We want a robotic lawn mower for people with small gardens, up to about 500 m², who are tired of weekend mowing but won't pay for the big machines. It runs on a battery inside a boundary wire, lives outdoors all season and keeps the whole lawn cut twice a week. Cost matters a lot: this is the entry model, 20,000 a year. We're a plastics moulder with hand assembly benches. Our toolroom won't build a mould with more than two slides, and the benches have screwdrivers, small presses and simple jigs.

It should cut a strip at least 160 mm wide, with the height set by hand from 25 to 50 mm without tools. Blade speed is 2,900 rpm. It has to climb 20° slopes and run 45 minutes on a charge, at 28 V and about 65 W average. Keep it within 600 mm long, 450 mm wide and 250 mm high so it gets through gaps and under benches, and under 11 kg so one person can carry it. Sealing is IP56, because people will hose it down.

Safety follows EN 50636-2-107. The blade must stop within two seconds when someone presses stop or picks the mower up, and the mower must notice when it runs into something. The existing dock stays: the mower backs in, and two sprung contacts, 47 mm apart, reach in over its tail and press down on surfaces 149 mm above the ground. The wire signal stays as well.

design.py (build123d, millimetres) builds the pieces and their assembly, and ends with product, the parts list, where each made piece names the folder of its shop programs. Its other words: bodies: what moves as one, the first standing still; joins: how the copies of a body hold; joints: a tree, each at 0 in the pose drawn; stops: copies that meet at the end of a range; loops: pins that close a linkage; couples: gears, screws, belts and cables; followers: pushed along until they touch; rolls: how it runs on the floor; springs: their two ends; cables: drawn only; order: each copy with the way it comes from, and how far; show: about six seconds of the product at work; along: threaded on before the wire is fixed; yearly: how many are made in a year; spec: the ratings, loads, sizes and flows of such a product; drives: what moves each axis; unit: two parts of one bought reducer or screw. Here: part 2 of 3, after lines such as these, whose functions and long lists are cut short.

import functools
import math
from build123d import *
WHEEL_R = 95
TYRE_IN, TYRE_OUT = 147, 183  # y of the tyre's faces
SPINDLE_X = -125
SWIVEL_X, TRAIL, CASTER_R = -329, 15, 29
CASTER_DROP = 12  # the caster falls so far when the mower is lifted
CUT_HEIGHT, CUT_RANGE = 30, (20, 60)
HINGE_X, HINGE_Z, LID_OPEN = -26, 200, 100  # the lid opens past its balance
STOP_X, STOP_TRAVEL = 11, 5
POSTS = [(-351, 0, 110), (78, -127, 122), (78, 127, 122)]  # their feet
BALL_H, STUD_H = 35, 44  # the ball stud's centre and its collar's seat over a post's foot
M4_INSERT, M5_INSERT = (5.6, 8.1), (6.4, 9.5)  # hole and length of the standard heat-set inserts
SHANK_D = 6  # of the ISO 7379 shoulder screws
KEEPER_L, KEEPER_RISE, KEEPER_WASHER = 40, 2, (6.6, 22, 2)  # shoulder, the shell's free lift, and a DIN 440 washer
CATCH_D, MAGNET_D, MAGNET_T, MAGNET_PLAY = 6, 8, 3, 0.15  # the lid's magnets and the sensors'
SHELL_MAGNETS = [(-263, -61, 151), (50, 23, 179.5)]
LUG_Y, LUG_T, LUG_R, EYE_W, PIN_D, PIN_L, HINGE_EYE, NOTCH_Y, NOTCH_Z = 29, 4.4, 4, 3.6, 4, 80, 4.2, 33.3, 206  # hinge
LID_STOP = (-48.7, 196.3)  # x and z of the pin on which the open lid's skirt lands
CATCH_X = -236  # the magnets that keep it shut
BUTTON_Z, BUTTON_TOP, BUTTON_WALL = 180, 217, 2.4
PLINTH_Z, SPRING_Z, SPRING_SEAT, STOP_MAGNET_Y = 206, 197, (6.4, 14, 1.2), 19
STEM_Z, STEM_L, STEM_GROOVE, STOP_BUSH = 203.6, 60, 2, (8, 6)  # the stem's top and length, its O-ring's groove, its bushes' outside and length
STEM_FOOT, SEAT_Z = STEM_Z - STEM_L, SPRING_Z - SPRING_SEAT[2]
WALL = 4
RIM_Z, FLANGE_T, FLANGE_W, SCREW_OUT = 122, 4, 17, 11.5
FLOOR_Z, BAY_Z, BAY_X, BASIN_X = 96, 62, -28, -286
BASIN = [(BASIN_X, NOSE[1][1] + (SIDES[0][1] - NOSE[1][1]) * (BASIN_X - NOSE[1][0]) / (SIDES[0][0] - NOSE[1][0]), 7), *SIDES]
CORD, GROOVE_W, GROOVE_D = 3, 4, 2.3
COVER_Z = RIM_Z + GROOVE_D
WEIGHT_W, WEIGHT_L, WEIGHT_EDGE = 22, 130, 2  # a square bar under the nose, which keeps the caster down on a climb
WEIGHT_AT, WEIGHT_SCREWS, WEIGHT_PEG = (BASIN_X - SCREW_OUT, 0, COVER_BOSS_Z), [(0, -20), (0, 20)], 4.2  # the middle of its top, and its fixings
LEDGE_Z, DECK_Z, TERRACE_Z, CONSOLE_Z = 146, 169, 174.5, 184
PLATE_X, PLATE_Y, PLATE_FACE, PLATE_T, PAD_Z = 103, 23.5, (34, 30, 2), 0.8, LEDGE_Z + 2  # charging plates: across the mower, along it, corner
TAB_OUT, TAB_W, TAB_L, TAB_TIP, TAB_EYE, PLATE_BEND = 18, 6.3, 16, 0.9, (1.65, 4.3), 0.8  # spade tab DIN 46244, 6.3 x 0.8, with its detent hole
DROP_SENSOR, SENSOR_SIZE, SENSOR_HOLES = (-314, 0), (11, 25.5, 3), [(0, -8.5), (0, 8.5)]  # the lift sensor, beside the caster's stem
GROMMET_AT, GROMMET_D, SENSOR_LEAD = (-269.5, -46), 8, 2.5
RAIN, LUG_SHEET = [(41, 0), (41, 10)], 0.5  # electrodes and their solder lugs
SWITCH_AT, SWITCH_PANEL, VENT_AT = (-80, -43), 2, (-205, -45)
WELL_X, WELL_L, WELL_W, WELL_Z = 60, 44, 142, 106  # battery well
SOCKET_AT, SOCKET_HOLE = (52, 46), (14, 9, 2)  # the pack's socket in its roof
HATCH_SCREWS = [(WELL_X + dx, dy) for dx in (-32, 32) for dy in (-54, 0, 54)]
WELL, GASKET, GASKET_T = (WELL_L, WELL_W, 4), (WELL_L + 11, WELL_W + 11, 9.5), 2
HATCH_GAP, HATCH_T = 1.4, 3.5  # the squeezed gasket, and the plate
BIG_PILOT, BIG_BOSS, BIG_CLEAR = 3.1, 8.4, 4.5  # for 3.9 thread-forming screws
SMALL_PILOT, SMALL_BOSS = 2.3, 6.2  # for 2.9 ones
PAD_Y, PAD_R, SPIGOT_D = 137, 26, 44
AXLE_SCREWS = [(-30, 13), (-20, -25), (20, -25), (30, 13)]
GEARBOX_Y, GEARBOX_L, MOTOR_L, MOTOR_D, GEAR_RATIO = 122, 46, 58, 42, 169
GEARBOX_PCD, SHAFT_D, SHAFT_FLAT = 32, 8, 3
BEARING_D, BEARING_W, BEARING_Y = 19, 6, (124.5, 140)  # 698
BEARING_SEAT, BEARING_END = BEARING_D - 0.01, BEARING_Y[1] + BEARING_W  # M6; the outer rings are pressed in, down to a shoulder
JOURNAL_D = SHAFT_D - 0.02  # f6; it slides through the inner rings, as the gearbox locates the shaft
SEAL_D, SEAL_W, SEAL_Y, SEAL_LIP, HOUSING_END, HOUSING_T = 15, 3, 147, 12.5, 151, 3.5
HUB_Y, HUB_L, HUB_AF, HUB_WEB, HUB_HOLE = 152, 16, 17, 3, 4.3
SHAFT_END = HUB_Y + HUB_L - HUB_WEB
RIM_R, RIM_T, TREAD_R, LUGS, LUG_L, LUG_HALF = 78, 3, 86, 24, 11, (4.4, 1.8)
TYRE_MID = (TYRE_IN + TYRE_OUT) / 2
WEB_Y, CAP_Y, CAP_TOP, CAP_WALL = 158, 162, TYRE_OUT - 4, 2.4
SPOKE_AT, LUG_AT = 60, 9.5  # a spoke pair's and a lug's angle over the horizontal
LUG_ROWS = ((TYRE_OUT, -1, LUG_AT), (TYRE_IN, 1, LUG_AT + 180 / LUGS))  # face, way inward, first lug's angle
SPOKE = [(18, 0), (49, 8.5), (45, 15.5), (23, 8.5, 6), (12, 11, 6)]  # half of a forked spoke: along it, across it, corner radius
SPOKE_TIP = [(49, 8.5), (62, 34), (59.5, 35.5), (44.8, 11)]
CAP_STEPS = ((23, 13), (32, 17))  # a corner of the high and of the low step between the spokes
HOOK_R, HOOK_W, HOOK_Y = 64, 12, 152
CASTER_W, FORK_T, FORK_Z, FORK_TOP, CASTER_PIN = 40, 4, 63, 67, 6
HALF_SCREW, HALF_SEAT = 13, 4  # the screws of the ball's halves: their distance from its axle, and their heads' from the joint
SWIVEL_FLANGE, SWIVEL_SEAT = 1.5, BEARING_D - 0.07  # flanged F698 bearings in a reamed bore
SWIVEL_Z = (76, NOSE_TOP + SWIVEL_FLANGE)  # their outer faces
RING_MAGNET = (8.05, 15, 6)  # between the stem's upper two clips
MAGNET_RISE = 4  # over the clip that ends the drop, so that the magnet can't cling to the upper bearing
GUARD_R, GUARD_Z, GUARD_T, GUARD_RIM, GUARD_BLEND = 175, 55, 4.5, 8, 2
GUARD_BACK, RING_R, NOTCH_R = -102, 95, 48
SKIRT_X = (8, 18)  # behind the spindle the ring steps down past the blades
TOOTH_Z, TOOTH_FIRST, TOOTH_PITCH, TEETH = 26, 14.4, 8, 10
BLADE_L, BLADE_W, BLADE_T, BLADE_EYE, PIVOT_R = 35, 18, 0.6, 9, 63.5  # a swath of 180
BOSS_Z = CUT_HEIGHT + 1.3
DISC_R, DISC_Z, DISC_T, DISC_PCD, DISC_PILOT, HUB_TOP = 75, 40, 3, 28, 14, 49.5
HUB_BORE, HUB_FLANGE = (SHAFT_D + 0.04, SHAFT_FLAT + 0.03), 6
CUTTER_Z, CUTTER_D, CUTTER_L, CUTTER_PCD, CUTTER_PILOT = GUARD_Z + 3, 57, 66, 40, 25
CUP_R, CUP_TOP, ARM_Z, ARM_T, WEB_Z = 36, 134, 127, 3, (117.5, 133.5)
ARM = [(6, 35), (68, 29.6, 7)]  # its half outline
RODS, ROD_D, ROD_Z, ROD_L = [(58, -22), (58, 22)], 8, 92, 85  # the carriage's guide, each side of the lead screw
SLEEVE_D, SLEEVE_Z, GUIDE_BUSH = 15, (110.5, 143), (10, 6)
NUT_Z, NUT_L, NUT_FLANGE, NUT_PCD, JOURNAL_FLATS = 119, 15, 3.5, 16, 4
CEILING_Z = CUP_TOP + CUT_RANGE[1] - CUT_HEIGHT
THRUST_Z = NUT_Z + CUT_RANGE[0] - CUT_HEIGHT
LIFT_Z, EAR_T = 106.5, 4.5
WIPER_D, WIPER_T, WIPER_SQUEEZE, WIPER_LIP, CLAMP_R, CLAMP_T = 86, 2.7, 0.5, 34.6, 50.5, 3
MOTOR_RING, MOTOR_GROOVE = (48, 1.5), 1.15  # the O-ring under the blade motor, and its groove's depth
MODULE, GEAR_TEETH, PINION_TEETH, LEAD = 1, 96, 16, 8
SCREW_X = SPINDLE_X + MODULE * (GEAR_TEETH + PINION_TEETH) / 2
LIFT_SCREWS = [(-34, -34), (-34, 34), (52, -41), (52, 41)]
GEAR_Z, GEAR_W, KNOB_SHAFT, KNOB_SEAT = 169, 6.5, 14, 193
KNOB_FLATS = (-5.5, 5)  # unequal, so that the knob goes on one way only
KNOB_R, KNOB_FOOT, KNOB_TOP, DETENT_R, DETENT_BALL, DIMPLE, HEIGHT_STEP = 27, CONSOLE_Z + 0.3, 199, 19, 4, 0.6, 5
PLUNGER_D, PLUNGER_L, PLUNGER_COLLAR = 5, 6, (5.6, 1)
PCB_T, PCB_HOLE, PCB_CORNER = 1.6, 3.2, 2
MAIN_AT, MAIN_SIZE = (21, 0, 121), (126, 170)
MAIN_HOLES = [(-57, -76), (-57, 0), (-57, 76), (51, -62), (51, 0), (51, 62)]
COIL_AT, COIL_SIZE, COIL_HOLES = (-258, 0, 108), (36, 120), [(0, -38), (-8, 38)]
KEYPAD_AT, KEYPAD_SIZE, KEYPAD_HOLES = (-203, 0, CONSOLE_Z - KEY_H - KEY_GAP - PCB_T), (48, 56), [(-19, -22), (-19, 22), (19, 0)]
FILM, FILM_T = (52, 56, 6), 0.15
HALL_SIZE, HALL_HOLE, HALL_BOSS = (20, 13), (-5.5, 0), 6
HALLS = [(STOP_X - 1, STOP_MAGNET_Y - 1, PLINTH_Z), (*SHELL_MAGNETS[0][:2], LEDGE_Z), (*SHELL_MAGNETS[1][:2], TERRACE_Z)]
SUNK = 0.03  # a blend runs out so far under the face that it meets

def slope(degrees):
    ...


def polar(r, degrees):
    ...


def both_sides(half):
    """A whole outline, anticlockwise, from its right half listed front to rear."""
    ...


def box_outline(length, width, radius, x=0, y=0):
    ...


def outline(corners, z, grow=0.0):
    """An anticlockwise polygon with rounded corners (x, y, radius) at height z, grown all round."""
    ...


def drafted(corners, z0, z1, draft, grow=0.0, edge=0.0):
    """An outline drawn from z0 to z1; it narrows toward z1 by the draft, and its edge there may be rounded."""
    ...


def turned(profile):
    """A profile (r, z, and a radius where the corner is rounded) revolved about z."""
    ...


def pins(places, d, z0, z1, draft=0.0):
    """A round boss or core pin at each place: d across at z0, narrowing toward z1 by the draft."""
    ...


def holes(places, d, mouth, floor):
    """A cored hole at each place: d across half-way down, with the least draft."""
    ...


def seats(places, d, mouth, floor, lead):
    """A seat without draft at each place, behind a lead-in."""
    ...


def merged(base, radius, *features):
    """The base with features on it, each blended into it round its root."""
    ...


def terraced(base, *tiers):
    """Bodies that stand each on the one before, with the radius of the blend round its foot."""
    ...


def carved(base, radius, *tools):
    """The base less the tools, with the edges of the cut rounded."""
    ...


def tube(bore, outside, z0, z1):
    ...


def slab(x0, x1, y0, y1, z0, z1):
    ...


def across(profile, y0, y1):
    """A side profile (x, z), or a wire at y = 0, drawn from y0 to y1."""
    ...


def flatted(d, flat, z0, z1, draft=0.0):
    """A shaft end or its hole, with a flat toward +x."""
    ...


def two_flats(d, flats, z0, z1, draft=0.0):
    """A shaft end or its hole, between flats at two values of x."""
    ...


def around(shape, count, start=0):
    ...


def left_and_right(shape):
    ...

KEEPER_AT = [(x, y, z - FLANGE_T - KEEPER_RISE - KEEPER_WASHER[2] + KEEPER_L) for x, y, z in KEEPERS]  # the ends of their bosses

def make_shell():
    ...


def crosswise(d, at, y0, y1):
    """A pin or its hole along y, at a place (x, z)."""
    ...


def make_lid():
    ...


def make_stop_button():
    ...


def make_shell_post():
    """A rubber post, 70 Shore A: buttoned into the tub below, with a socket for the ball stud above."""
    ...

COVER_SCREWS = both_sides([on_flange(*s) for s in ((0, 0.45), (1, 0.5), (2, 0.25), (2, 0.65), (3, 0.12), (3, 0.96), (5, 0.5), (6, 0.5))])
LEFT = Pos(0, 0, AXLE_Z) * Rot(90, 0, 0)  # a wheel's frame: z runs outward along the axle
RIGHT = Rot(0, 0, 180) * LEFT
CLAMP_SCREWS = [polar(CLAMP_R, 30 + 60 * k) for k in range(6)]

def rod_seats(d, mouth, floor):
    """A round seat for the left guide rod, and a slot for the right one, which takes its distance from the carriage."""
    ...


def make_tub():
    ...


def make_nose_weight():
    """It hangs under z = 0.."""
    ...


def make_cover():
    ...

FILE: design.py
def make_battery_hatch():
    top, screws = BAY_Z - HATCH_GAP, [(x - WELL_X, y) for x, y in HATCH_SCREWS]
    with BuildPart() as hatch:
        add(drafted(box_outline(WELL_L + 32, WELL_W + 14, 8), top, top - HATCH_T, 1.5, edge=1))
        add(pins(screws, 8, top - 1, BAY_Z, 2))
        lip = box_outline(*WELL)
        add(drafted(lip, top - 1, BAY_Z + 2, 2, -0.3) - drafted(lip, top - 2, BAY_Z + 3, -2, -2.6))
        add([drafted(box_outline(WELL_L - 3, 2, 0, 0, y), top - 1, BAY_Z + 2, 2) for y in (-35, 0, 35)])
        add(holes(screws, BIG_CLEAR, BAY_Z, top - HATCH_T), mode=Mode.SUBTRACT)
    return hatch.part


def make_hatch_gasket():
    """Closed-cell foam, squeezed 30% by the hatch."""
    with BuildPart() as gasket:
        with BuildSketch():
            RectangleRounded(*GASKET)
            RectangleRounded(*WELL, mode=Mode.SUBTRACT)
        extrude(amount=GASKET_T)
    return gasket.part


def make_charging_plate():
    """A plate with its underside at z = 0, and a spade tab bent down from its edge on +y."""
    tip = PLATE_T - TAB_L
    with BuildPart() as plate:
        with BuildSketch(Plane.YZ):
            with Locations((0, tip)):
                RectangleRounded(2 * TAB_OUT, 2 * TAB_L, PLATE_BEND + PLATE_T)
                RectangleRounded(2 * (TAB_OUT - PLATE_T), 2 * (TAB_L - PLATE_T), PLATE_BEND, mode=Mode.SUBTRACT)
                Rectangle(TAB_OUT, TAB_L, align=Align.MIN, mode=Mode.INTERSECT)
        extrude(amount=TAB_W / 2, both=True)
        chamfer(plate.edges().filter_by(Axis.Y).group_by(Axis.Z)[0], TAB_TIP)  # the tip's coined bevel is left out
        add(crosswise(TAB_EYE[0], (0, tip + TAB_EYE[1]), 0, TAB_OUT), mode=Mode.SUBTRACT)
        with BuildSketch():
            RectangleRounded(*PLATE_FACE)
        extrude(amount=PLATE_T)
    return plate.part


def make_keypad_film():
    """A clear film that seals the keys and lamps."""
    with BuildPart() as film:
        with BuildSketch():
            RectangleRounded(*FILM)
        extrude(amount=FILM_T)
    return film.part


def board(size, screws):
    with BuildPart() as bare:
        with BuildSketch():
            RectangleRounded(*size, PCB_CORNER)
            with Locations(*screws):
                Circle(PCB_HOLE / 2, mode=Mode.SUBTRACT)
        extrude(amount=PCB_T)
    return bare.part


def make_main_board():
    return board(MAIN_SIZE, MAIN_HOLES)


def make_boundary_board():
    return board(COIL_SIZE, COIL_HOLES)


def make_keypad_board():
    return board(KEYPAD_SIZE, KEYPAD_HOLES)


def make_hall_board():
    return board(HALL_SIZE, [HALL_HOLE])


def make_bump_board():
    return board(HALL_SIZE, [HALL_HOLE])


# ======== Wheels and caster; a wheel's pieces lie along z, at their distance from the mower's middle

def rim_keys(grow=0.0):
    """Six ribs by which the rim drives the tyre."""
    return around(drafted(box_outline(4, 3.4, 0, RIM_R - 0.5), TYRE_IN + 2, TYRE_OUT - 8, 0.7, grow), 6)


def make_wheel():
    inner, seat = RIM_R - RIM_T, HUB_Y + HUB_L
    with BuildPart() as wheel:
        # Rim with the tyre's flange, web, hub, and the ring that the cap's hooks catch
        add(turned([(inner + 0.1, TYRE_IN), (RIM_R + 2.5, TYRE_IN), (RIM_R + 2.5, TYRE_IN + 2.5), (RIM_R + 0.3, TYRE_IN + 2.5), (RIM_R, TYRE_OUT),
                    (inner, TYRE_OUT), (inner - 0.2, CAP_Y), (12.6, CAP_Y), (12.4, seat + 3), (BIG_CLEAR / 2, seat + 3), (BIG_CLEAR / 2, HUB_Y), (12.4, HUB_Y), (12.6, WEB_Y),
                    (HOOK_R - 3.4, WEB_Y), (HOOK_R - 3.2, HOOK_Y), (HOOK_R - 0.5, HOOK_Y), (HOOK_R - 0.3, WEB_Y), (inner - 0.1, WEB_Y)]))
        add(rim_keys())
        add(around(drafted(box_outline(inner - 10, 2.4, 0, inner / 2 + 6.5), WEB_Y + 1, HUB_Y + 0.5, 1), 12, SPOKE_AT + 15))
        with BuildSketch(Plane.XY.offset(HUB_Y)):
            RegularPolygon(HUB_AF / 2 + 0.2, 6, major_radius=False)
        extrude(amount=HUB_L, taper=0.5, mode=Mode.SUBTRACT)
        add(around(drafted(box_outline(4, HOOK_W + 0.8, 0, HOOK_R + 1.9), WEB_Y, CAP_Y, -1), 3, SPOKE_AT), mode=Mode.SUBTRACT)
    return wheel.part


def lug_section(root_z, tip_z, root, tip, reach=WHEEL_R):
    return Wire.make_polygon([(TREAD_R - 1, -root, root_z), (reach, -tip, tip_z), (reach, tip, tip_z), (TREAD_R - 1, root, root_z)])


def lug_back(face, way):
    """A lug's inner end, where it is widest."""
    return lug_section(face + way * LUG_L, face + way * (LUG_L - 2.5), *LUG_HALF)


def make_tyre():
    lug = lambda face, way: Solid.make_loft([lug_back(face, way), lug_section(face + way * 0.5, face + way * 2, 3.3, 0.9, WHEEL_R - 0.4)], ruled=True)
    with BuildPart() as tyre:
        add(turned([(RIM_R + 2.5, TYRE_IN), (TREAD_R - 0.6, TYRE_IN), (TREAD_R - 0.2, TYRE_IN + 0.4), (TREAD_R, TYRE_MID), (TREAD_R - 0.2, TYRE_OUT - 0.4), (TREAD_R - 0.6, TYRE_OUT),
                    (RIM_R, TYRE_OUT), (RIM_R + 0.3, TYRE_IN + 2.5), (RIM_R + 2.5, TYRE_IN + 2.5)]))
        add([each for face, way, start in LUG_ROWS for each in around(lug(face, way), LUGS, start)])
        add(rim_keys(), mode=Mode.SUBTRACT)
    return tyre.part


def three_fold(half):
    """An anticlockwise outline from half of one of its three arms, listed from the arm's middle outward."""
    arm = [(a, -b, *r) for a, b, *r in half[::-1] if b] + list(half)
    return [(*tuple(Vector(a, b).rotate(Axis.Z, SPOKE_AT + 120 * k))[:2], *r) for k in range(3) for a, b, *r in arm]


def cap_windows():
    """The way to each hook's barb, for the mould and for a screwdriver."""
    return around(drafted(box_outline(2, HOOK_W + 0.4, 0, HOOK_R - 1), HOOK_Y - 0.1, CAP_Y + CAP_WALL, -3), 3, SPOKE_AT)


def make_wheel_cap():
    floor, edge, top = CAP_Y + CAP_WALL, RIM_R - RIM_T - 0.5, CAP_TOP
    face = lambda down: turned([(0, CAP_Y - 2), (66, CAP_Y - 2), (69, top - 7 - down), (16, top - down), (0, top - down)])
    star, (high, low), (high_z, low_z), blend = three_fold(SPOKE), (three_fold([corner]) for corner in CAP_STEPS), (top - 8, floor + 1.5), CAP_WALL / 2
    bed = lambda corners: drafted(corners, floor - SUNK, CAP_Y + 0.5, 0, 2)
    with BuildPart() as cap:
        # Dish, forked spokes, steps and boss
        dish = turned([(0, CAP_Y), (68, CAP_Y, 3), (71.6, TYRE_OUT - 5), (edge, TYRE_OUT - CAP_WALL), (edge, TYRE_OUT), (71.6, TYRE_OUT), (69.6, TYRE_OUT - 4), (66.2, floor, blend), (0, floor)])
        add([merged(dish, blend, drafted(star, top + 1, CAP_Y + 1, -4) & face(0)), *pins([(0, 0)], 30, top + 0.6, top - 3, -8)])
        steps = terraced(bed(low), (drafted(low, low_z, CAP_Y + 1, -12), 1), (drafted(high, high_z + 1.5, CAP_Y + 1.5, -12, -1.5 * slope(12)), blend))
        add(steps - carved(pins([(0, 0)], 120, high_z, top)[0], blend, drafted(star, top + 1, CAP_Y + 1, -4, -SUNK)))
        tips = left_and_right(merged(bed(SPOKE_TIP), 0.8, drafted(SPOKE_TIP, top, CAP_Y + 1, -1.5, -0.2)) & face(0))
        add([rib for tip in tips for rib in around(tip, 3, SPOKE_AT)])
        # Their hollows
        hollow = (drafted(star, top + 1, CAP_Y - 1, -4, -CAP_WALL) & face(CAP_WALL)).solid()
        add(hollow.fillet(1, hollow.edges().filter_by_position(Axis.Z, CAP_Y, top)), mode=Mode.SUBTRACT)
        for step, z in ((high, high_z - CAP_WALL), (low, low_z - CAP_WALL)):
            add(drafted([(x, y, 3.6) for x, y in step], CAP_Y - 1, z, 12, 0.4 - CAP_WALL + (z - CAP_Y + 1) * slope(12), edge=blend), mode=Mode.SUBTRACT)
        add(turned([(0, CAP_Y - 1), (13.6, CAP_Y - 1), (13, top + 0.6 - CAP_WALL, blend), (0, top + 0.6 - CAP_WALL)]), mode=Mode.SUBTRACT)
        # Three hooks, each under a window
        hook = [(HOOK_R, CAP_Y + 1), (HOOK_R, HOOK_Y - 0.1), (HOOK_R - 1.1, HOOK_Y - 0.1), (HOOK_R - 1.1, HOOK_Y - 0.7), (HOOK_R + 0.3, HOOK_Y - 3.6), (HOOK_R + 1.3, HOOK_Y - 3.6), (HOOK_R + 2.3, CAP_Y + 1)]
        add(around(across(hook, -10, 10) & drafted(box_outline(20, HOOK_W, 0, HOOK_R), CAP_Y + 1, HOOK_Y - 4, 0.7), 3, SPOKE_AT))
        add(cap_windows(), mode=Mode.SUBTRACT)
    return cap.part


def make_wheel_hub():
    """A hexagon on the shaft's flat."""
    with BuildPart() as hub:
        with BuildSketch(Plane.XY.offset(HUB_Y)):
            RegularPolygon(HUB_AF / 2, 6, major_radius=False)
        extrude(amount=HUB_L)
        fillet(hub.edges().filter_by(Axis.Z), 1)
        add([flatted(SHAFT_D + 0.08, SHAFT_FLAT + 0.04, HUB_Y, SHAFT_END), *pins([(0, 0)], HUB_HOLE, HUB_Y, HUB_Y + HUB_L)], mode=Mode.SUBTRACT)
    return hub.part


GEARBOX_SCREWS = [polar(GEARBOX_PCD / 2, 45 + 90 * k) for k in range(4)]


def axle_housing(stock=0.0):
    """Spigot, flange and bearing tube; with stock, as it is cast."""
    face, seat, seal, lip, step = PAD_Y + HOUSING_T, BEARING_SEAT / 2, SEAL_D / 2, SEAL_LIP / 2, BEARING_END
    flange = [(x * 1.24, y * 1.24, 6) for x, y in AXLE_SCREWS] + [(18, 27, 12), (-18, 27, 12)]
    with BuildPart() as housing:
        add(drafted(flange, face, PAD_Y, 3))
        add(turned([(0, GEARBOX_Y - stock), (SPIGOT_D / 2 - 0.5, GEARBOX_Y - stock), (SPIGOT_D / 2, PAD_Y), (SPIGOT_D / 2, face - 1), (12, face - 1), (11.7, HOUSING_END), (0, HOUSING_END)]))
        add(turned([(12.9, GEARBOX_Y + 3, 0.4), (19.1, GEARBOX_Y + 3, 0.4), (19.9, face), (12, face), (12.1, face - 2)]), mode=Mode.SUBTRACT)
        if stock:
            bore = [(seat - 0.15, GEARBOX_Y - stock), (seat - 1, step - 0.4), (seal - 0.6, step - 0.4), (lip - 0.4, HOUSING_END)]
        else:
            bore = [(seat + 0.4, GEARBOX_Y), (seat, GEARBOX_Y + 0.4), (seat, step), (seal + 0.3, step), (seal, step + 0.5), (seal, SEAL_Y + SEAL_W), (lip, SEAL_Y + SEAL_W), (lip, HOUSING_END)]
        add(turned([(0, bore[0][1]), *bore, (0, HOUSING_END)]), mode=Mode.SUBTRACT)
        add(pins(AXLE_SCREWS, BIG_CLEAR, PAD_Y, face, -3) + pins(GEARBOX_SCREWS, 3.3, GEARBOX_Y - stock, GEARBOX_Y + 3, -3), mode=Mode.SUBTRACT)
    return housing.part


def make_axle_housing():
    return axle_housing()


SPACER = (18, 1, BEARING_Y[1] - BEARING_Y[0] - BEARING_W)  # between the outer rings: outside, wall, length


def make_bearing_spacer():
    with BuildPart() as spacer:
        with BuildSketch():
            Circle(SPACER[0] / 2)
            Circle(SPACER[0] / 2 - SPACER[1], mode=Mode.SUBTRACT)
        extrude(amount=SPACER[2])
    return spacer.part


FORK_IN = CASTER_W / 2 + 0.6
FORK_OUT = FORK_IN + FORK_T
STEM_HOLE, AXLE_HOLE = SHAFT_D - 0.1, CASTER_PIN + 0.1


def caster_fork(drilled=True):
    tip = lambda degrees: (TRAIL + polar(8, degrees)[0], 0, CASTER_R + polar(8, degrees)[1])
    side = Wire([Edge.make_three_point_arc(tip(208), tip(270), tip(358)), *Wire.make_polygon([tip(358), (25, 0, FORK_TOP), (-13, 0, FORK_TOP), (-12.8, 0, FORK_Z), tip(208)], close=False).edges()])
    with BuildPart() as fork:
        add(across(side, -30, 30) & drafted(box_outline(80, 2 * FORK_OUT, 0), FORK_TOP, 15, 0.6, 0.35))
        add(drafted(box_outline(80, 2 * FORK_IN, 0), FORK_Z, 15, -0.6, -0.35), mode=Mode.SUBTRACT)
        add(turned([(0, FORK_TOP - 1), (7.6, FORK_TOP - 1), (7.4, SWIVEL_Z[0] - 1), (5.6, SWIVEL_Z[0] - 1), (5.6, SWIVEL_Z[0]), (0, SWIVEL_Z[0])]))
        rib = across([(6, FORK_TOP - 1), (22, FORK_TOP - 1), (22, FORK_TOP + 0.5), (6, SWIVEL_Z[0] - 2)], -1.2, 1.2) & drafted(box_outline(60, 2.4, 0), FORK_TOP - 1, SWIVEL_Z[0], 1)
        add([Rot(0, 0, a) * rib for a in (-90, 0, 90)])
        if drilled:
            add([*pins([(0, 0)], STEM_HOLE, FORK_Z, SWIVEL_Z[0]), Solid.make_cylinder(AXLE_HOLE / 2, 60, Plane((TRAIL, -30, CASTER_R), z_dir=(0, 1, 0)))], mode=Mode.SUBTRACT)
        else:
            add(holes([(0, 0)], STEM_HOLE - 0.7, FORK_Z, SWIVEL_Z[0]), mode=Mode.SUBTRACT)
    return fork.part


def make_caster_fork():
    """About the swivel."""
    return caster_fork()


def make_caster_half():
    """Half of the ball, on z = 0. It takes one screw's head and the other's thread; a collar round the thread sets the two halves to each other."""
    half, wall, collar, head, thread = CASTER_W / 2, 3, 1.2, [(-HALF_SCREW, 0)], [(HALF_SCREW, 0)]
    with BuildPart() as ball:
        Sphere(CASTER_R)
        add(turned([(0, 0), (CASTER_R - 0.8, 0), (CASTER_R + 2, 2.8), (CASTER_R + 2, half), (0, half)]), mode=Mode.INTERSECT)
        add(Solid.make_sphere(CASTER_R - wall) & turned([(6, 0), (30, 0), (30, half - wall), (6.2, half - wall)]), mode=Mode.SUBTRACT)
        add(pins(head, 9, 0, half - 1, -1) + pins(thread, SMALL_BOSS, 0, half - 1, -1) + pins(thread, 5, 0, -collar, 1))
        add(holes([(0, 0)], CASTER_PIN + 0.45, 0, half) + pins(head, 5.2, 0, collar + 0.3, 1) + holes(head, 3.3, 0, HALF_SEAT + 1) + holes(head, 6.2, half, HALF_SEAT)
            + holes(thread, SMALL_PILOT, -collar, 8) + holes(thread, 2.6, half, 9.5), mode=Mode.SUBTRACT)
    return ball.part


def pin_profile(d, head, thick, length):
    return [(0, -thick), (head / 2 - 0.4, -thick), (head / 2, 0.4 - thick), (head / 2, 0), (d / 2, 0), (d / 2, length - 0.5), (d / 2 - 0.5, length), (0, length)]


def headed_pin(d, head, thick, groove_d, groove_w, grooves, length):
    """Its head lies under z = 0; a clip's groove begins at each of grooves."""
    with BuildPart() as pin:
        add(turned(pin_profile(d, head, thick, length)))
        add([tube(groove_d, d + 1, at, at + groove_w) for at in grooves], mode=Mode.SUBTRACT)
    return pin.part


CLIPS_Z = [SWIVEL_Z[1] + CASTER_DROP + up for up in (0, MAGNET_RISE, MAGNET_RISE + RING_MAGNET[2] + 1)]  # the lowest ends the caster's drop
STEM = (SHAFT_D - 0.03, 13, 2.5, 7, 1, [z - FORK_Z - 0.05 for z in CLIPS_Z], CLIPS_Z[-1] - FORK_Z + 3.5)  # it slides in its bearings
AXLE = (CASTER_PIN, 10, 2, 5, 0.8, [2 * FORK_OUT + 0.5], 2 * FORK_OUT + 3.3)


def make_caster_stem():
    return headed_pin(*STEM)


def make_caster_axle():
    return headed_pin(*AXLE)


# ======== Cutter, guard and height adjuster, about the spindle

CUTTER_SCREWS = [polar(CUTTER_PCD / 2, 30 + 60 * k) for k in range(6)]
MOTOR_SCREWS = CUTTER_SCREWS[1::3]  # two hold the motor in the cup, so that it stays when the guard comes off
GUARD_SCREWS = [place for place in CUTTER_SCREWS if place not in MOTOR_SCREWS]

DISC_SCREWS = [polar(DISC_PCD / 2, 60 + 120 * k) for k in range(3)]
PIVOTS = [polar(PIVOT_R, 120 * k) for k in range(3)]
NUT_SCREWS = [(SCREW_X - SPINDLE_X, y) for y in (-NUT_PCD / 2, NUT_PCD / 2)]
TOE = [(GUARD_BACK - SPINDLE_X + dx, z) for dx, z in ((12, TOOTH_Z + 2), (12, TOOTH_Z + 3), (0, GUARD_Z - GUARD_T - 0.5), (0.3, GUARD_Z))]  # the last, broad tooth reaches back to the wheel


def make_guard():
    under = GUARD_Z - GUARD_T
    section = lambda z, r0, r1, inside, outside: Wire.make_polygon([(r0, -inside, z), (r1, -outside, z), (r1, outside, z), (r0, inside, z)])
    tooth = Solid.make_loft([section(under + 1, GUARD_R - 6.5, GUARD_R - 0.5, 1, 4.6), section(TOOTH_Z, GUARD_R - 6, GUARD_R - 3.6, 0.7, 2.2)], ruled=True)
    dish = turned([(0, GUARD_Z), (GUARD_R, GUARD_Z, GUARD_BLEND), (GUARD_R - (GUARD_Z - TOOTH_Z) * slope(2.5), TOOTH_Z), (GUARD_R - 3.3, TOOTH_Z), (GUARD_R - 3.6, under), (0, under)])
    side = across([(-GUARD_R - 1, GUARD_Z + 1), (-GUARD_R - 1, GUARD_Z - GUARD_RIM), (5, GUARD_Z - GUARD_RIM), (6, TOOTH_Z + 4), *TOE, (TOE[-1][0], GUARD_Z + 1)], -200, 200)
    with BuildPart() as guard:
        # Plate and rim, with room for the caster, and the comb
        add(dish & side)
        add(pins([(SWIVEL_X - SPINDLE_X, 0)], 2 * NOTCH_R, GUARD_Z, TOOTH_Z, -1), mode=Mode.SUBTRACT)
        add([Rot(0, 0, 180 + way * (TOOTH_FIRST + TOOTH_PITCH * k)) * tooth for way in (-1, 1) for k in range(TEETH)])
        # Ring round the blades, ribs, labyrinth and the cup's pilot
        hem = across([(-100, DISC_Z - 4), (SKIRT_X[0], DISC_Z - 4), (SKIRT_X[1], TOOTH_Z), (100, TOOTH_Z), (100, GUARD_Z + 1), (-100, GUARD_Z + 1)], -100, 100)
        add([turned([(0, GUARD_Z), (RING_R, GUARD_Z), (RING_R - 0.35, TOOTH_Z - 1), (RING_R - 2.5, TOOTH_Z - 1), (RING_R - 2.8, under), (0, under)]) & hem,
             turned([(9.8, under + 1), (11.9, under + 1), (11.8, under - 3.5), (10, under - 3.5)])])
        rib = drafted(box_outline(GUARD_R - RING_R - 1, 2.2, 0, (GUARD_R + RING_R) / 2 - 2), under + 1, under - 4.5, 1)
        add([Rot(0, 0, 180 + way * (TOOTH_FIRST + TOOTH_PITCH * (k + 0.5))) * rib for way in (-1, 1) for k in range(1, TEETH, 2)])
        add(pins([(0, 0)], CUTTER_PILOT - 0.1, GUARD_Z - 1, GUARD_Z + 0.6))
        add(holes([(0, 0)], 12, under, CUTTER_Z) + holes(GUARD_SCREWS, BIG_CLEAR, under, GUARD_Z) + holes(MOTOR_SCREWS, 8.6, under, GUARD_Z), mode=Mode.SUBTRACT)
    return guard.part


def motor_cup(reamed=True):
    thin, (low, high), bore = (ARM_Z - GUARD_Z) * slope(0.6), SLEEVE_Z, GUIDE_BUSH[0] / 2
    wall = lambda a, b, z: Pos(a) * Rot(0, 0, math.degrees(math.atan2(b[1] - a[1], b[0] - a[0]))) * drafted(box_outline(math.dist(a, b), 2.4, 0, math.dist(a, b) / 2), ARM_Z, z, 0.8)
    with BuildPart() as cup:
        add(turned([(0, GUARD_Z), (CUP_R - thin, GUARD_Z, 4.5), (CUP_R, ARM_Z), (CUP_R - 0.1, CUP_TOP), (0, CUP_TOP)]))
        # The arm, with a sleeve for each guide rod and two webs to each sleeve
        add(drafted(both_sides(ARM), ARM_Z, ARM_Z - ARM_T, 1))
        (x, y), under = RODS[1], ARM_Z - ARM_T
        root = turned([(CUP_R - 1, under - 3), (CUP_R - 0.1, under - 3), (CUP_R - 2 * SUNK, under + SUNK, ARM_T / 2), (CUP_R + 2, under + SUNK),
                       (CUP_R + 2, ARM_Z - SUNK), (CUP_R - SUNK, ARM_Z - SUNK, ARM_T / 2), (CUP_R - 0.1, ARM_Z + 3), (CUP_R - 1, ARM_Z + 3)])
        add(root & drafted(both_sides(ARM), *WEB_Z, 0, -2.8))  # the arm's blends into the cup, from one outer web to the other
        add([web for ends in (((9, 32.2), (x, y + 5.4)), ((31, 11), (x - 5, y - 2))) for z in WEB_Z for web in left_and_right(wall(*ends, z))])
        add(pins(RODS, SLEEVE_D, ARM_Z, low, 0.6) + pins(RODS, SLEEVE_D, ARM_Z, high, 0.6))
        hole = [(bore + 0.4, low), (bore, low + 0.4), (bore, high - 0.4), (bore + 0.4, high)] if reamed else [(bore - 0.55, low), (bore - 0.2, high)]
        add([Pos(rod) * turned([(0, low), *hole, (0, high)]) for rod in RODS], mode=Mode.SUBTRACT)
        add(turned([(0, CUTTER_Z), (CUP_R - 2.9 - (CUP_TOP - CUTTER_Z) * slope(0.6), CUTTER_Z, 1.5), (CUP_R - 2.9, CUP_TOP), (0, CUP_TOP)]), mode=Mode.SUBTRACT)
        add(drafted(box_outline(9, 20, 0, 0, CUP_R), ARM_Z, CUP_TOP + 1, -3), mode=Mode.SUBTRACT)  # the motor lead's way out
        add(pins([(0, 0)], CUTTER_PILOT + 0.1, GUARD_Z, CUTTER_Z) + pins(CUTTER_SCREWS, BIG_CLEAR, GUARD_Z, CUTTER_Z), mode=Mode.SUBTRACT)
        groove, floor = MOTOR_RING[0] / 2, CUTTER_Z - MOTOR_GROOVE
        add(turned([(groove - 0.05, CUTTER_Z), (groove, floor), (groove + 2.1, floor), (groove + 2.15, CUTTER_Z)]), mode=Mode.SUBTRACT)
        add(pins([(SCREW_X - SPINDLE_X, 0)], 10.3, ARM_Z - ARM_T, ARM_Z) + pins(NUT_SCREWS, 3.3, ARM_Z - ARM_T, ARM_Z), mode=Mode.SUBTRACT)
    return cup.part


def make_motor_cup():
    """It rides on the guide rods."""
    return motor_cup()


def lift_body(grow, z0, z1, edge=0.0):
    """The drum and the arm's channel, grown from their inside; their upper edge may be rounded."""
    room = grow + 0.7 + (CEILING_Z - z0) * slope(0.6)
    solid = (drafted(both_sides(ARM), z0, z1, 0.6, room) + pins([(0, 0)], 2 * (CUP_R + 0.6 + room), z0, z1, 0.6)).solid()
    return solid.fillet(edge, solid.faces().sort_by(Axis.Z)[-1].edges()) if edge else solid


def lift_slot():
    """The motor lead rises and falls in it."""
    return drafted(box_outline(8, 20, 0, 0, CUP_R + 8), CEILING_Z - 0.5, LIFT_Z - 3, -3)


def make_lift_housing():
    """It holds the tops of guide rods and lead screw, and carries both gears.."""
    top, screw, risen, rod_top = CEILING_Z + 3, [(SCREW_X - SPINDLE_X, 0)], SLEEVE_Z[1] + CUT_RANGE[1] - CUT_HEIGHT + 0.3, ROD_Z + ROD_L + 0.2
    with BuildPart() as housing:
        tower = turned([(0, top - 2.5), (SLEEVE_D / 2 + 3, top - 2.5), (SLEEVE_D / 2 + 2.85, risen + 2.4, 1.5), (ROD_D / 2 + 2.7, risen + 2.4, 1), (ROD_D / 2 + 2.55, rod_top + 2.2, 1), (0, rod_top + 2.2)])
        pocket = turned([(0, CEILING_Z - 1), (SLEEVE_D / 2 + 0.5, CEILING_Z - 1), (SLEEVE_D / 2 + 0.4, risen, 0.8), (0, risen)])
        add(terraced(lift_body(8, LIFT_Z, LIFT_Z + 3), (lift_body(3, LIFT_Z + 1, top, edge=4.5), 1.5), *((Pos(rod) * tower, 1) for rod in RODS)))
        add(pins(LIFT_SCREWS, 10, LIFT_Z, LIFT_Z + EAR_T, 2) + pins([(0, 0)], KNOB_SHAFT + 6, top - 1, GEAR_Z - 0.4, 2) + pins(screw, 11, top - 1, GEAR_Z - 0.8, 2))
        add([lift_body(0, LIFT_Z - 3, CEILING_Z, edge=1.5), lift_slot(), *(Pos(rod) * pocket for rod in RODS), *rod_seats(ROD_D + 0.1, risen, rod_top)], mode=Mode.SUBTRACT)
        add(holes(LIFT_SCREWS, BIG_CLEAR, LIFT_Z, LIFT_Z + EAR_T) + holes([(0, 0)], KNOB_SHAFT + 0.25, GEAR_Z, CEILING_Z) + holes(screw, 6.25, CEILING_Z, GEAR_Z), mode=Mode.SUBTRACT)
    return housing.part


def spur(teeth, z, turn=0.0, backlash=0.2):
    """The outline of a 20 degree involute gear, with a tooth on +x before it is turned."""
    pitch = MODULE * teeth / 2
    base, root, tip = pitch * math.cos(math.radians(20)), pitch - 1.25 * MODULE, pitch + MODULE
    involute = lambda r: math.sqrt(max((r / base) ** 2 - 1, 0)) - math.acos(min(base / r, 1))
    half = lambda r: math.degrees((math.pi * MODULE - backlash) / (4 * pitch) + involute(pitch) - involute(r))
    point = lambda r, k, way: (*polar(r, turn + k * 360 / teeth + way * half(r)), z)
    edges = []
    for k in range(teeth):
        edges += [Edge.make_three_point_arc(*(point(r, k, -1) for r in (root, pitch, tip))), Edge.make_line(point(tip, k, -1), point(tip, k, 1)),
                  Edge.make_three_point_arc(*(point(r, k, 1) for r in (tip, pitch, root))), Edge.make_line(point(root, k, 1), point(root, k + 1, -1))]
    return Face(Wire(edges))


def make_wiper_seal():
    """50 Shore A. Its ring is clamped under the tub all round."""
    heel, top = CUP_R + 1.2, WIPER_T + WIPER_SQUEEZE
    with BuildPart() as wiper:
        add(turned([(heel + 0.5, 0), (WIPER_D / 2, 0), (WIPER_D / 2 - 0.1, top), (heel, top), (heel - 0.2, 1.1), (WIPER_LIP, -2), (WIPER_LIP, -2.6), (WIPER_LIP + 0.9, -2.6)]))
    return wiper.part


def make_wiper_ring():
    """It lies on the tub's underside, at z = 0, and clamps the wiper.."""
    seat, bore, under = WIPER_D / 2 + 0.5, CUP_R + 2.2, -WIPER_T - CLAMP_T
    with BuildPart() as clamp:
        add(turned([(bore, under), (seat + 2.6, under), (seat + 2.8, -CLAMP_T), (CLAMP_R + 3.9, -CLAMP_T), (CLAMP_R + 4, 0), (seat + 0.1, 0), (seat, -WIPER_T), (bore + 0.1, -WIPER_T)]))
        add(holes(CLAMP_SCREWS, 3.3, 0, -CLAMP_T), mode=Mode.SUBTRACT)
    return clamp.part


def make_height_gear():
    """Its shaft rises through the console into the knob.."""
    rim, shaft = MODULE * GEAR_TEETH / 2 - 4, KNOB_SHAFT / 2
    with BuildPart() as gear:
        extrude(spur(GEAR_TEETH, GEAR_Z), amount=GEAR_W, dir=(0, 0, 1))
        add(pins([(0, 0)], 2 * rim, GEAR_Z + GEAR_W, GEAR_Z + 2.6, 2), mode=Mode.SUBTRACT)
        add(around(drafted(box_outline(rim - 3, 1.8, 0, rim / 2 + 2.5), GEAR_Z + 2, GEAR_Z + GEAR_W - 0.5, 1), 6))
        add(turned([(0, CEILING_Z + 0.5), (shaft - 0.5, CEILING_Z + 0.5), (shaft - 0.05, CEILING_Z + 1), (shaft, GEAR_Z), (shaft, GEAR_Z + 1), (shaft + 1.3, GEAR_Z + 1), (shaft + 1.2, GEAR_Z + 7.9),
                    (shaft + 0.02, GEAR_Z + 7.9), (shaft - 0.14, KNOB_SEAT - 0.5), (shaft - 0.6, KNOB_SEAT), (0, KNOB_SEAT)]))
        add([drafted(box_outline(4, KNOB_SHAFT, 0, x + math.copysign(2, x)), CONSOLE_Z + 0.3, KNOB_SEAT, -0.6) for x in KNOB_FLATS], mode=Mode.SUBTRACT)
        add(holes([(0, 0)], BIG_PILOT, KNOB_SEAT, KNOB_SEAT - 12) + pins([(0, 0)], KNOB_SHAFT - 4.8, CEILING_Z + 0.5, KNOB_SEAT - 14.5, 1), mode=Mode.SUBTRACT)
    return gear.part


def make_height_pinion():
    """About the lead screw.."""
    with BuildPart() as pinion:
        extrude(spur(PINION_TEETH, GEAR_Z - 0.5, 180 / PINION_TEETH), amount=GEAR_W + 1, dir=(0, 0, 1))
        add(two_flats(6.1, (-JOURNAL_FLATS / 2 - 0.05, JOURNAL_FLATS / 2 + 0.05), GEAR_Z - 0.5, GEAR_Z + GEAR_W + 0.5), mode=Mode.SUBTRACT)
    return pinion.part


def make_height_knob():
    """Its pointer lies on +x, over the ball plunger.."""
    foot, ceiling, collar, detent = KNOB_FOOT, KNOB_TOP - 2.4, KNOB_FOOT + PLUNGER_COLLAR[1], [(DETENT_R, 0)]
    with BuildPart() as knob:
        add(turned([(KNOB_R - 2.8, foot), (KNOB_R, foot), (KNOB_R - 0.6, KNOB_TOP - 1.5), (KNOB_R - 2, KNOB_TOP), (4.6, KNOB_TOP), (4.5, KNOB_SEAT + 2.4, 0.6), (BIG_CLEAR / 2, KNOB_SEAT + 2.4),
                    (BIG_CLEAR / 2, foot), (KNOB_SHAFT / 2 + 2.4, foot), (KNOB_SHAFT / 2 + 2.6, ceiling, 1.2), (KNOB_R - 3.2, ceiling, 1.2)]))
        add(pins([polar(KNOB_R - 0.8, 20 * k) for k in range(1, 18)], 3.4, foot, KNOB_TOP - 2, 2) + pins(detent, 9, collar, ceiling + 1, -1))
        add(drafted([(KNOB_R - 2, -2.2), (KNOB_R + 2, -0.5), (KNOB_R + 2, 0.5), (KNOB_R - 2, 2.2)], foot, KNOB_TOP - 2, 0.7))
        add(drafted(box_outline(4, 4, 0, KNOB_R - 3), foot, ceiling + 0.4, -1))
        add([two_flats(KNOB_SHAFT + 0.1, (KNOB_FLATS[0] - 0.08, KNOB_FLATS[1] + 0.08), foot, KNOB_SEAT, 0.6), *seats(detent, PLUNGER_D - 0.03, collar, foot + PLUNGER_L + 0.5, 0.15)], mode=Mode.SUBTRACT)
        add(pins(detent, PLUNGER_D - 0.2, collar, ceiling, 1), mode=Mode.SUBTRACT)
    return knob.part


def disc_hub(tapped=True):
    pilot = DISC_PILOT / 2 - 0.05
    with BuildPart() as hub:
        add(turned([(0, DISC_Z - DISC_T), (pilot - 0.15, DISC_Z - DISC_T), (pilot, DISC_Z), (20, DISC_Z), (19.7, DISC_Z + HUB_FLANGE, 0.8), (8, DISC_Z + HUB_FLANGE, 0.8), (7.7, HUB_TOP), (0, HUB_TOP)]))
        if tapped:
            add([flatted(*HUB_BORE, DISC_Z - DISC_T, HUB_TOP), *pins(DISC_SCREWS, 4, DISC_Z, DISC_Z + HUB_FLANGE)], mode=Mode.SUBTRACT)
        else:
            add(pins([(0, 0)], 5.9, HUB_TOP, DISC_Z - DISC_T, 2.6), mode=Mode.SUBTRACT)
    return hub.part


def make_disc_hub():
    return disc_hub()


def make_blade_disc():
    under = DISC_Z - DISC_T
    with BuildPart() as disc:
        add(turned([(DISC_PILOT / 2, under), (DISC_R - 3.2, under), (DISC_R - 3, under - 4), (DISC_R - 0.3, under - 4), (DISC_R, DISC_Z), (DISC_PILOT / 2, DISC_Z)]))
        add(pins(PIVOTS, 11.6, BOSS_Z, under + 1, -2) + around(drafted(box_outline(DISC_R - 24, 2.2, 0, DISC_R / 2 + 10), under + 1, under - 3, 2), 6))
        add(pins(PIVOTS, M4_INSERT[0], BOSS_Z, DISC_Z) + pins(DISC_SCREWS, BIG_CLEAR, under, DISC_Z), mode=Mode.SUBTRACT)
    return disc.part


BLADE, BLADE_HOLE, BLADE_BEVEL, BLADE_LAND = box_outline(BLADE_L, BLADE_W, 1, BLADE_L / 2 - BLADE_EYE), 6.3, 15, 0.1


def make_blade():
    """About its eye, on z = 0."""
    half, run = BLADE_W / 2, (BLADE_T - BLADE_LAND) / slope(BLADE_BEVEL)
    with BuildPart() as blade:
        with BuildSketch(Plane.YZ.offset(-BLADE_EYE)):
            Polygon((-half, 0), (half, 0), (half, BLADE_LAND), (half - run, BLADE_T), (run - half, BLADE_T), (-half, BLADE_LAND), align=None)
        extrude(amount=BLADE_L)
        add(drafted(BLADE, 0, BLADE_T, 0), mode=Mode.INTERSECT)
        Hole(BLADE_HOLE / 2)
    return blade.part


BLADE_SCREW = [(0, -2.8), (4.6, -2.8), (5.5, -1.6), (5.5, 0), (3, 0), (3, 1.3), (2, 1.3), (2, 7.8), (1.5, 8.3), (0, 8.3)]  # head, shoulder, M4
BLADE_SOCKET = (3, 2)  # across flats, depth


def make_blade_screw():
    """A shoulder screw."""
    with BuildPart() as screw:
        add(turned(BLADE_SCREW))
        with BuildSketch(Plane.XY.offset(BLADE_SCREW[0][1])):
            RegularPolygon(BLADE_SOCKET[0] / 2, 6, major_radius=False)
        extrude(amount=BLADE_SOCKET[1], mode=Mode.SUBTRACT)
    return screw.part


STOP_SPRING = dict(wire=0.9, outer=13.8, active_coils=5, free_length=28, fitted_length=BUTTON_TOP - BUTTON_WALL - SPRING_Z)
DETENT_Z = CONSOLE_Z + DETENT_BALL / 2 - DIMPLE


def coil(wire, outer, fitted_length, **_):
    with BuildPart() as spring:
        add(tube(outer - 2 * wire, outer, 0, fitted_length))
    return spring.part


def make_stop_spring():
    return coil(**STOP_SPRING)


# ======== Bought parts

def pan_screw(d, length, head, high, point):
    tip = [(d / 10, -length), (d / 2, point - length)] if point > 1 else [(d / 2 - point, -length), (d / 2, point - length)]
    with BuildPart() as screw:
        add(turned([(0, -length), *tip, (d / 2, 0), (head / 2, 0), (head / 2, high * 0.5), (head * 0.32, high), (0, high)]))
        add(around(slab(-head * 0.25, head * 0.25, -d / 10, d / 10, high * 0.45, high), 4)[:2], mode=Mode.SUBTRACT)
    return screw.part


def cap_screw(d, length, head):
    with BuildPart() as screw:
        add(turned([(0, -length), (d * 0.38, -length), (d / 2, d * 0.12 - length), (d / 2, 0), (head / 2, 0), (head / 2, d), (0, d)]))
        with BuildSketch(Plane.XY.offset(d)):
            RegularPolygon(d * 0.42, 6, major_radius=False)
        extrude(amount=-d * 0.55, mode=Mode.SUBTRACT)
    return screw.part


def shoulder_screw(length):
    """ISO 7379 with an M5 thread, which stands on z = 0; the shoulder and the head hang below."""
    r, end = SHANK_D / 2 - 0.01, -length - 4.5
    with BuildPart() as screw:
        add(turned([(0, end), (4.5, end), (5, end + 0.5), (5, -length), (r, -length), (r, 0), (2.5, 0), (2.5, 9), (2, 9.5), (0, 9.5)]))
        with BuildSketch(Plane.XY.offset(end)):
            RegularPolygon(1.5, 6, major_radius=False)
        extrude(amount=2.5, mode=Mode.SUBTRACT)
    return screw.part


def bush(shaft, size):
    """A plain bush as fitted: it runs on its shaft and is tight in its seat."""
    return tube(shaft + 0.04, size[0] + 0.04, 0, size[1])


def ball_plunger():
    """Its sleeve, with the collar's face on z = 0; the spring inside is left out."""
    r, (collar, thick), bore = PLUNGER_D / 2 + 0.02, PLUNGER_COLLAR, DETENT_BALL / 2 + 0.03
    return turned([(bore, 0), (collar / 2, 0), (collar / 2, thick), (r, thick), (r, PLUNGER_L - 0.3), (r - 0.3, PLUNGER_L), (0, PLUNGER_L), (0, PLUNGER_L - 0.4), (bore, PLUNGER_L - 0.4)])


def hex_nut(d, flats, high):
    with BuildPart() as nut:
        with BuildSketch():
            RegularPolygon(flats / 2, 6, major_radius=False)
            Circle(d / 2, mode=Mode.SUBTRACT)
        extrude(amount=high)
    return nut.part


def e_clip(groove, outside, thick):
    return tube(groove, outside, 0, thick) - slab(0, outside, -groove * 0.42, groove * 0.42, -1, 2)


def o_ring(bore, cord):
    return Solid.make_torus((bore + cord) / 2, cord / 2)


def bearing_rings():
    return tube(SHAFT_D, 11.5, 0, BEARING_W), tube(11.6, BEARING_D, 0, BEARING_W)


def seal_cord():
    """Its ends are bonded to each other; drawn as one ring."""
    path = outline(both_sides(BASIN), RIM_Z + CORD / 2 - (CORD - GROOVE_D) / 2, GROOVE_W / 2)
    return Solid.sweep(Face(Wire.make_circle(CORD / 2, Plane(path @ 0, z_dir=path % 0))), path)


def gearmotor():
    """Stator, rotor with the sun pinion, gearbox housing and output, along the axle."""
    joint = GEARBOX_Y - GEARBOX_L
    back, r, end = joint - MOTOR_L, MOTOR_D / 2, SHAFT_END
    stator = turned([(0, back), (r - 1, back), (r, back + 1), (r, joint - 0.5), (r - 0.5, joint), (2.53, joint), (2.53, joint - 10), (11.3, joint - 10), (11.3, back + 11),
                     (2.53, back + 11), (2.53, back + 4), (0, back + 4)])
    rotor = turned([(0, back + 4.1), (2.5, back + 4.1), (2.5, back + 11.5), (11, back + 11.5), (11, joint - 10.5), (2.5, joint - 10.5), (2.5, joint + 1), (4, joint + 1), (4, joint + 23), (2, joint + 23), (2, joint + 29), (0, joint + 29)])
    housing = turned([(r - 0.5, joint), (r, joint + 0.5), (r, GEARBOX_Y), (9.47, GEARBOX_Y), (9.47, GEARBOX_Y + 2), (7.5, GEARBOX_Y + 2), (7.5, GEARBOX_Y), (4.1, GEARBOX_Y),
                      (4.1, GEARBOX_Y - 10), (14, GEARBOX_Y - 10), (14, joint + 23.8), (5, joint + 23.8), (5, joint)]) - pins(GEARBOX_SCREWS, 3, GEARBOX_Y, GEARBOX_Y - 7)
    output = turned([(0, joint + 29.2), (2.05, joint + 29.2), (2.05, joint + 24), (13, joint + 24), (13, GEARBOX_Y - 10.1), (JOURNAL_D / 2, GEARBOX_Y - 10.1), (JOURNAL_D / 2, end - 0.6),
                     (3.4, end), (2, end), (2, end - 11), (0, end - 11)])
    return stator, rotor, housing, output - slab(SHAFT_FLAT, 5, -5, 5, HUB_Y - 0.5, end)


def blade_motor():
    """Stator and rotor, about the spindle; the shaft of 10 is stepped down for the hub."""
    top, r, end = CUTTER_Z + CUTTER_L, CUTTER_D / 2, DISC_Z - DISC_T + 0.3
    stator = turned([(5.03, CUTTER_Z - 2), (CUTTER_PILOT / 2, CUTTER_Z - 2), (CUTTER_PILOT / 2, CUTTER_Z), (r, CUTTER_Z), (r, top - 1.5), (r - 1.5, top), (0, top), (0, top - 5), (4.03, top - 5),
                     (4.03, top - 14), (15.4, top - 14), (15.4, CUTTER_Z + 11), (5.03, CUTTER_Z + 11)]) - pins(CUTTER_SCREWS, 4, CUTTER_Z, CUTTER_Z + 8)
    rotor = turned([(2, end), (4, end), (4, HUB_TOP), (5, HUB_TOP), (5, CUTTER_Z + 11.3), (15, CUTTER_Z + 11.3), (15, top - 14.3), (4, top - 14.3), (4, top - 5.1), (0, top - 5.1), (0, end + 11), (2, end + 11)])
    return stator, rotor - slab(SHAFT_FLAT, 5, -5, 5, end, HUB_TOP)


def lead_screw_set():
    """Tr8 x 8 screw, which stands on the tip of its lower journal, and the flanged nut."""
    tip, top = FLOOR_Z + WALL, GEAR_Z + GEAR_W + 0.5
    screw = turned([(0, tip), (1.5, tip), (2.5, tip + 0.6), (2.5, THRUST_Z + 0.5), (4, THRUST_Z + 0.5), (4, CEILING_Z - 0.4), (3, CEILING_Z - 0.4), (3, top - 0.4), (2.6, top), (0, top)])
    nut = tube(8, 10.2, NUT_Z, NUT_Z + NUT_L) + tube(8, 22, ARM_Z - ARM_T - NUT_FLANGE, ARM_Z - ARM_T)
    return screw - around(slab(JOURNAL_FLATS / 2, 4, -4, 4, GEAR_Z - 0.5, top), 2), nut - pins([(0, y) for _, y in NUT_SCREWS], 3, NUT_Z, ARM_Z)


def solder_lug():
    """Under z = 0, with its tag toward -x."""
    return tube(3.2, 6, -LUG_SHEET, 0) + slab(-9, -2.4, -1.5, 1.5, -LUG_SHEET, 0)


def ball_stud():
    """DIN 71803 C, ball 8, M5; its collar bears on z = 0."""
    ball = BALL_H - STUD_H
    return (Pos(0, 0, ball) * Solid.make_sphere(4)).fuse(turned([(0, ball), (2.2, ball), (2.2, -2), (2.5, -2), (2.5, 9.4), (1.8, 10.2), (0, 10.2)]), Pos(0, 0, -2) * hex_nut(4, 7, 2))


def battery():
    """The pack, with its fixed plug on top and its pull strap folded underneath."""
    high, x, y = WELL_Z - BAY_Z - 3.5, SOCKET_AT[0] - WELL_X, SOCKET_AT[1]
    return drafted(box_outline(WELL_L - 1.6, WELL_W - 1.6, 10), 0, high, 0).fuse(slab(x - 4, x + 4, y - 3.2, y + 3.2, high, high + 6.3), slab(-17, 17, 7, 27, -1.6, 0))


def battery_socket():
    """Its flange lies under z = 0, the well's roof."""
    long, wide, corner = SOCKET_HOLE
    catches = around(across([(long / 2 - 0.3, 3), (long / 2 + 0.5, 3), (long / 2 - 0.3, 7)], -2, 2), 2)
    return drafted(box_outline(long - 0.3, wide - 0.3, corner), 0, 9, 0).fuse(slab(-8.5, 8.5, -6, 6, -1.2, 0), *catches) - slab(-4.1, 4.1, -3.3, 3.3, -2, 5)


def lift_sensor():
    return drafted(box_outline(*SENSOR_SIZE[:2], 1.5), 0, SENSOR_SIZE[2], 0) - pins(SENSOR_HOLES, 3.2, 0, SENSOR_SIZE[2])


def grommet():
    """In a wall under z = 0."""
    bore, r = SENSOR_LEAD / 2, GROMMET_D / 2 + 0.5
    return turned([(bore, -WALL - 2), (r - 0.8, -WALL - 2), (r + 0.6, -WALL - 0.6), (r + 0.6, -WALL), (r, -WALL), (r, 0), (r + 1.7, 0), (r + 1.7, 1.2), (bore + 1, 2), (bore, 2)])


def rocker_switch():
    rocker = across([(-8.3, 2), (8.3, 2), (8.3, 5), (-8.3, 3)], -5, 5)
    catches = around(across([(9.4, -8), (10.1, -SWITCH_PANEL), (9.4, -SWITCH_PANEL)], -3, 3), 2)
    return slab(-9.5, 9.5, -6.35, 6.35, -11, 0).fuse(slab(-10.5, 10.5, -7.5, 7.5, 0, 2), rocker, *catches, *(slab(x - 0.4, x + 0.4, -2.4, 2.4, -17, -11) for x in (-3.5, 3.5)))


def vent_plug():
    return turned([(0, -6), (7.5, -6), (8.5, -5), (8.5, 0), (6, 0), (6, 10), (0, 10)])


# ======== Assembly

OVER = Rot(180, 0, 0)
AT_SPINDLE, AT_SCREW, AT_SWIVEL = Pos(SPINDLE_X, 0, 0), Pos(SCREW_X, 0, 0), Pos(SWIVEL_X, 0, 0)
AT_CASTER = Pos(SWIVEL_X + TRAIL, 0, CASTER_R) * Rot(90, 0, 0)
SIDE_FRAMES = (LEFT, RIGHT)
HALL_Z = [z - WALL - HALL_BOSS - PCB_T for _, _, z in HALLS]
WASHER_T = 1

if __name__ == "__main__":
    big_screw, long_screw, small_screw = *(pan_screw(3.9, length, 7.4, 3.2, 3.1) for length in (13, 32)), pan_screw(2.9, 9.5, 5.5, 2.4, 2.3)
    m4x16, m4x12, m4x10, m4x8 = (pan_screw(4, length, 8, 3.1, 0.5) for length in (16, 12, 10, 8))
    electrode, lug, m3x8, m3x6 = pan_screw(3, 8, 5.6, 2.4, 0.4), solder_lug(), cap_screw(3, 8, 5.5), cap_screw(3, 6, 5.5)
    washer, magnet, catch_magnet = tube(4.3, 12, 0, WASHER_T), *(pins([(0, 0)], d, 0, MAGNET_T)[0] for d in (MAGNET_D, CATCH_D))
    inner_ring, outer_ring = bearing_rings()
    flanged_ring, m5_insert, stem_clip = outer_ring + tube(BEARING_D - 1, 22, 0, SWIVEL_FLANGE), tube(5, M5_INSERT[0], -M5_INSERT[1], 0), e_clip(7, 14, 0.9)
    keeper, keeper_washer, stop_bush, guide_bush = shoulder_screw(KEEPER_L), tube(*KEEPER_WASHER[:2], 0, KEEPER_WASHER[2]), bush(SHANK_D, STOP_BUSH), bush(ROD_D, GUIDE_BUSH)
    rod = turned([(0, 0), (ROD_D / 2 - 0.5, 0), (ROD_D / 2, 0.8), (ROD_D / 2, ROD_L - 0.8), (ROD_D / 2 - 0.5, ROD_L), (0, ROD_L)])
    lid_pin = pins([(0, 0)], PIN_D, 0, PIN_L)[0]
    stator, rotor, gearbox, output = gearmotor()
    cutter_stator, cutter_rotor = blade_motor()
    lead_screw, lead_nut = lead_screw_set()
    wheel, tyre, wheel_cap, wheel_hub, housing, spacer = make_wheel(), make_tyre(), make_wheel_cap(), make_wheel_hub(), make_axle_housing(), make_bearing_spacer()
    caster_half, post, stud, plate, bump_board, blade, blade_screw = make_caster_half(), make_shell_post(), ball_stud(), make_charging_plate(), make_bump_board(), make_blade(), make_blade_screw()
    shaft_seal, housing_ring, insert, m3_nut = tube(SHAFT_D - 0.3, SEAL_D, 0, SEAL_W), o_ring(SPIGOT_D, 2), tube(4, M4_INSERT[0], -M4_INSERT[1], 0), hex_nut(3, 5.5, 2.4)
    bearing_places = [side * Pos(0, 0, y) for side in SIDE_FRAMES for y in BEARING_Y]
    swivel_places = [Pos(SWIVEL_X, 0, SWIVEL_Z[0]), Pos(SWIVEL_X, 0, SWIVEL_Z[1]) * OVER]
    assembly = Compound(children=[
        Location() * make_tub(),  # Tub-1
        Location() * make_cover(),  # Cover-1
        Location() * make_shell(),  # Shell-1
        Location() * make_lid(),  # Lid-1
        Pos(STOP_X, 0, 0) * make_stop_button(),  # Stop button-1
        Location() * seal_cord(),  # Seal cord-1
        *[Pos(x, y, COVER_Z + WALL) * big_screw for x, y in COVER_SCREWS],  # Cover screw
        Pos(WEIGHT_AT) * make_nose_weight(),  # Nose weight-1
        *[Pos(WEIGHT_AT) * Pos(x, y, -WEIGHT_W) * OVER * long_screw for x, y in WEIGHT_SCREWS],  # Weight screw
        *[Pos(foot) * post for foot in POSTS],  # Shell post
        *[Pos(x, y, z + STUD_H) * OVER * m5_insert for x, y, z in POSTS],  # Stud insert
        *[Pos(x, y, z + STUD_H) * stud for x, y, z in POSTS],  # Ball stud
        *[Pos(at) * OVER * m5_insert for at in KEEPER_AT],  # Keeper insert
        *[Pos(at) * keeper for at in KEEPER_AT],  # Keeper screw, thread lock
        *[Pos(x, y, z - KEEPER_L) * keeper_washer for x, y, z in KEEPER_AT],  # Keeper washer
        *[Pos(p) * magnet for p in SHELL_MAGNETS],  # Shell magnet
        *[Pos(CATCH_X, 0, z) * catch_magnet for z in (CONSOLE_Z, CONSOLE_Z - 3.3)],  # Catch magnet
        Pos(HINGE_X, PIN_L / 2, HINGE_Z) * Rot(90, 0, 0) * lid_pin,  # Hinge pin-1
        Pos(LID_STOP[0], PIN_L / 2, LID_STOP[1]) * Rot(90, 0, 0) * lid_pin,  # Lid stop pin-1
        Pos(STOP_X, STOP_MAGNET_Y, PLINTH_Z + STOP_TRAVEL + 0.6) * magnet,  # Stop magnet-1
        *[Pos(STOP_X, 0, z) * stop_bush for z in (SEAT_Z - STEM_GROOVE - STOP_BUSH[1], STEM_FOOT)],  # Stop bush
        Pos(STOP_X, 0, SEAT_Z - STEM_GROOVE / 2) * o_ring(SHANK_D - 0.2, 1.5),  # Stop O-ring-1
        Pos(STOP_X, 0, SEAT_Z) * tube(*SPRING_SEAT[:2], 0, SPRING_SEAT[2]),  # Spring seat-1
        Pos(STOP_X, 0, SPRING_Z) * make_stop_spring(),  # Stop spring-1
        Pos(STOP_X, 0, STEM_Z) * OVER * m5_insert,  # Stop insert-1
        Pos(STOP_X, 0, STEM_Z) * shoulder_screw(STEM_L),  # Stop stem, thread lock-1
        *[side * wheel for side in SIDE_FRAMES],  # Wheel
        *[side * tyre for side in SIDE_FRAMES],  # Tyre
        *[side * wheel_cap for side in SIDE_FRAMES],  # Wheel cap
        *[side * wheel_hub for side in SIDE_FRAMES],  # Wheel hub
        *[side * Pos(0, 0, HUB_Y + HUB_L + 3) * washer for side in SIDE_FRAMES],  # Wheel washer
        *[side * Pos(0, 0, HUB_Y + HUB_L + 3 + WASHER_T) * m4x16 for side in SIDE_FRAMES],  # Wheel screw, thread lock
        *[side * housing for side in SIDE_FRAMES],  # Axle housing
        *[side * Pos(0, 0, PAD_Y - 0.8) * housing_ring for side in SIDE_FRAMES],  # Housing O-ring
        *[side * Pos(x, y, PAD_Y + HOUSING_T) * big_screw for side in SIDE_FRAMES for x, y in AXLE_SCREWS],  # Axle screw
        *[side * Pos(0, 0, SEAL_Y) * shaft_seal for side in SIDE_FRAMES],  # Shaft seal
        *[side * Pos(0, 0, BEARING_Y[0] + BEARING_W) * spacer for side in SIDE_FRAMES],  # Bearing spacer
        *[place * inner_ring for place in bearing_places],  # Bearing inner ring
        *[place * outer_ring for place in bearing_places],  # Bearing outer ring
        *[side * stator for side in SIDE_FRAMES],  # Wheel motor stator
        *[side * rotor for side in SIDE_FRAMES],  # Wheel motor rotor
        *[side * gearbox for side in SIDE_FRAMES],  # Gearbox housing
        *[side * output for side in SIDE_FRAMES],  # Gearbox output
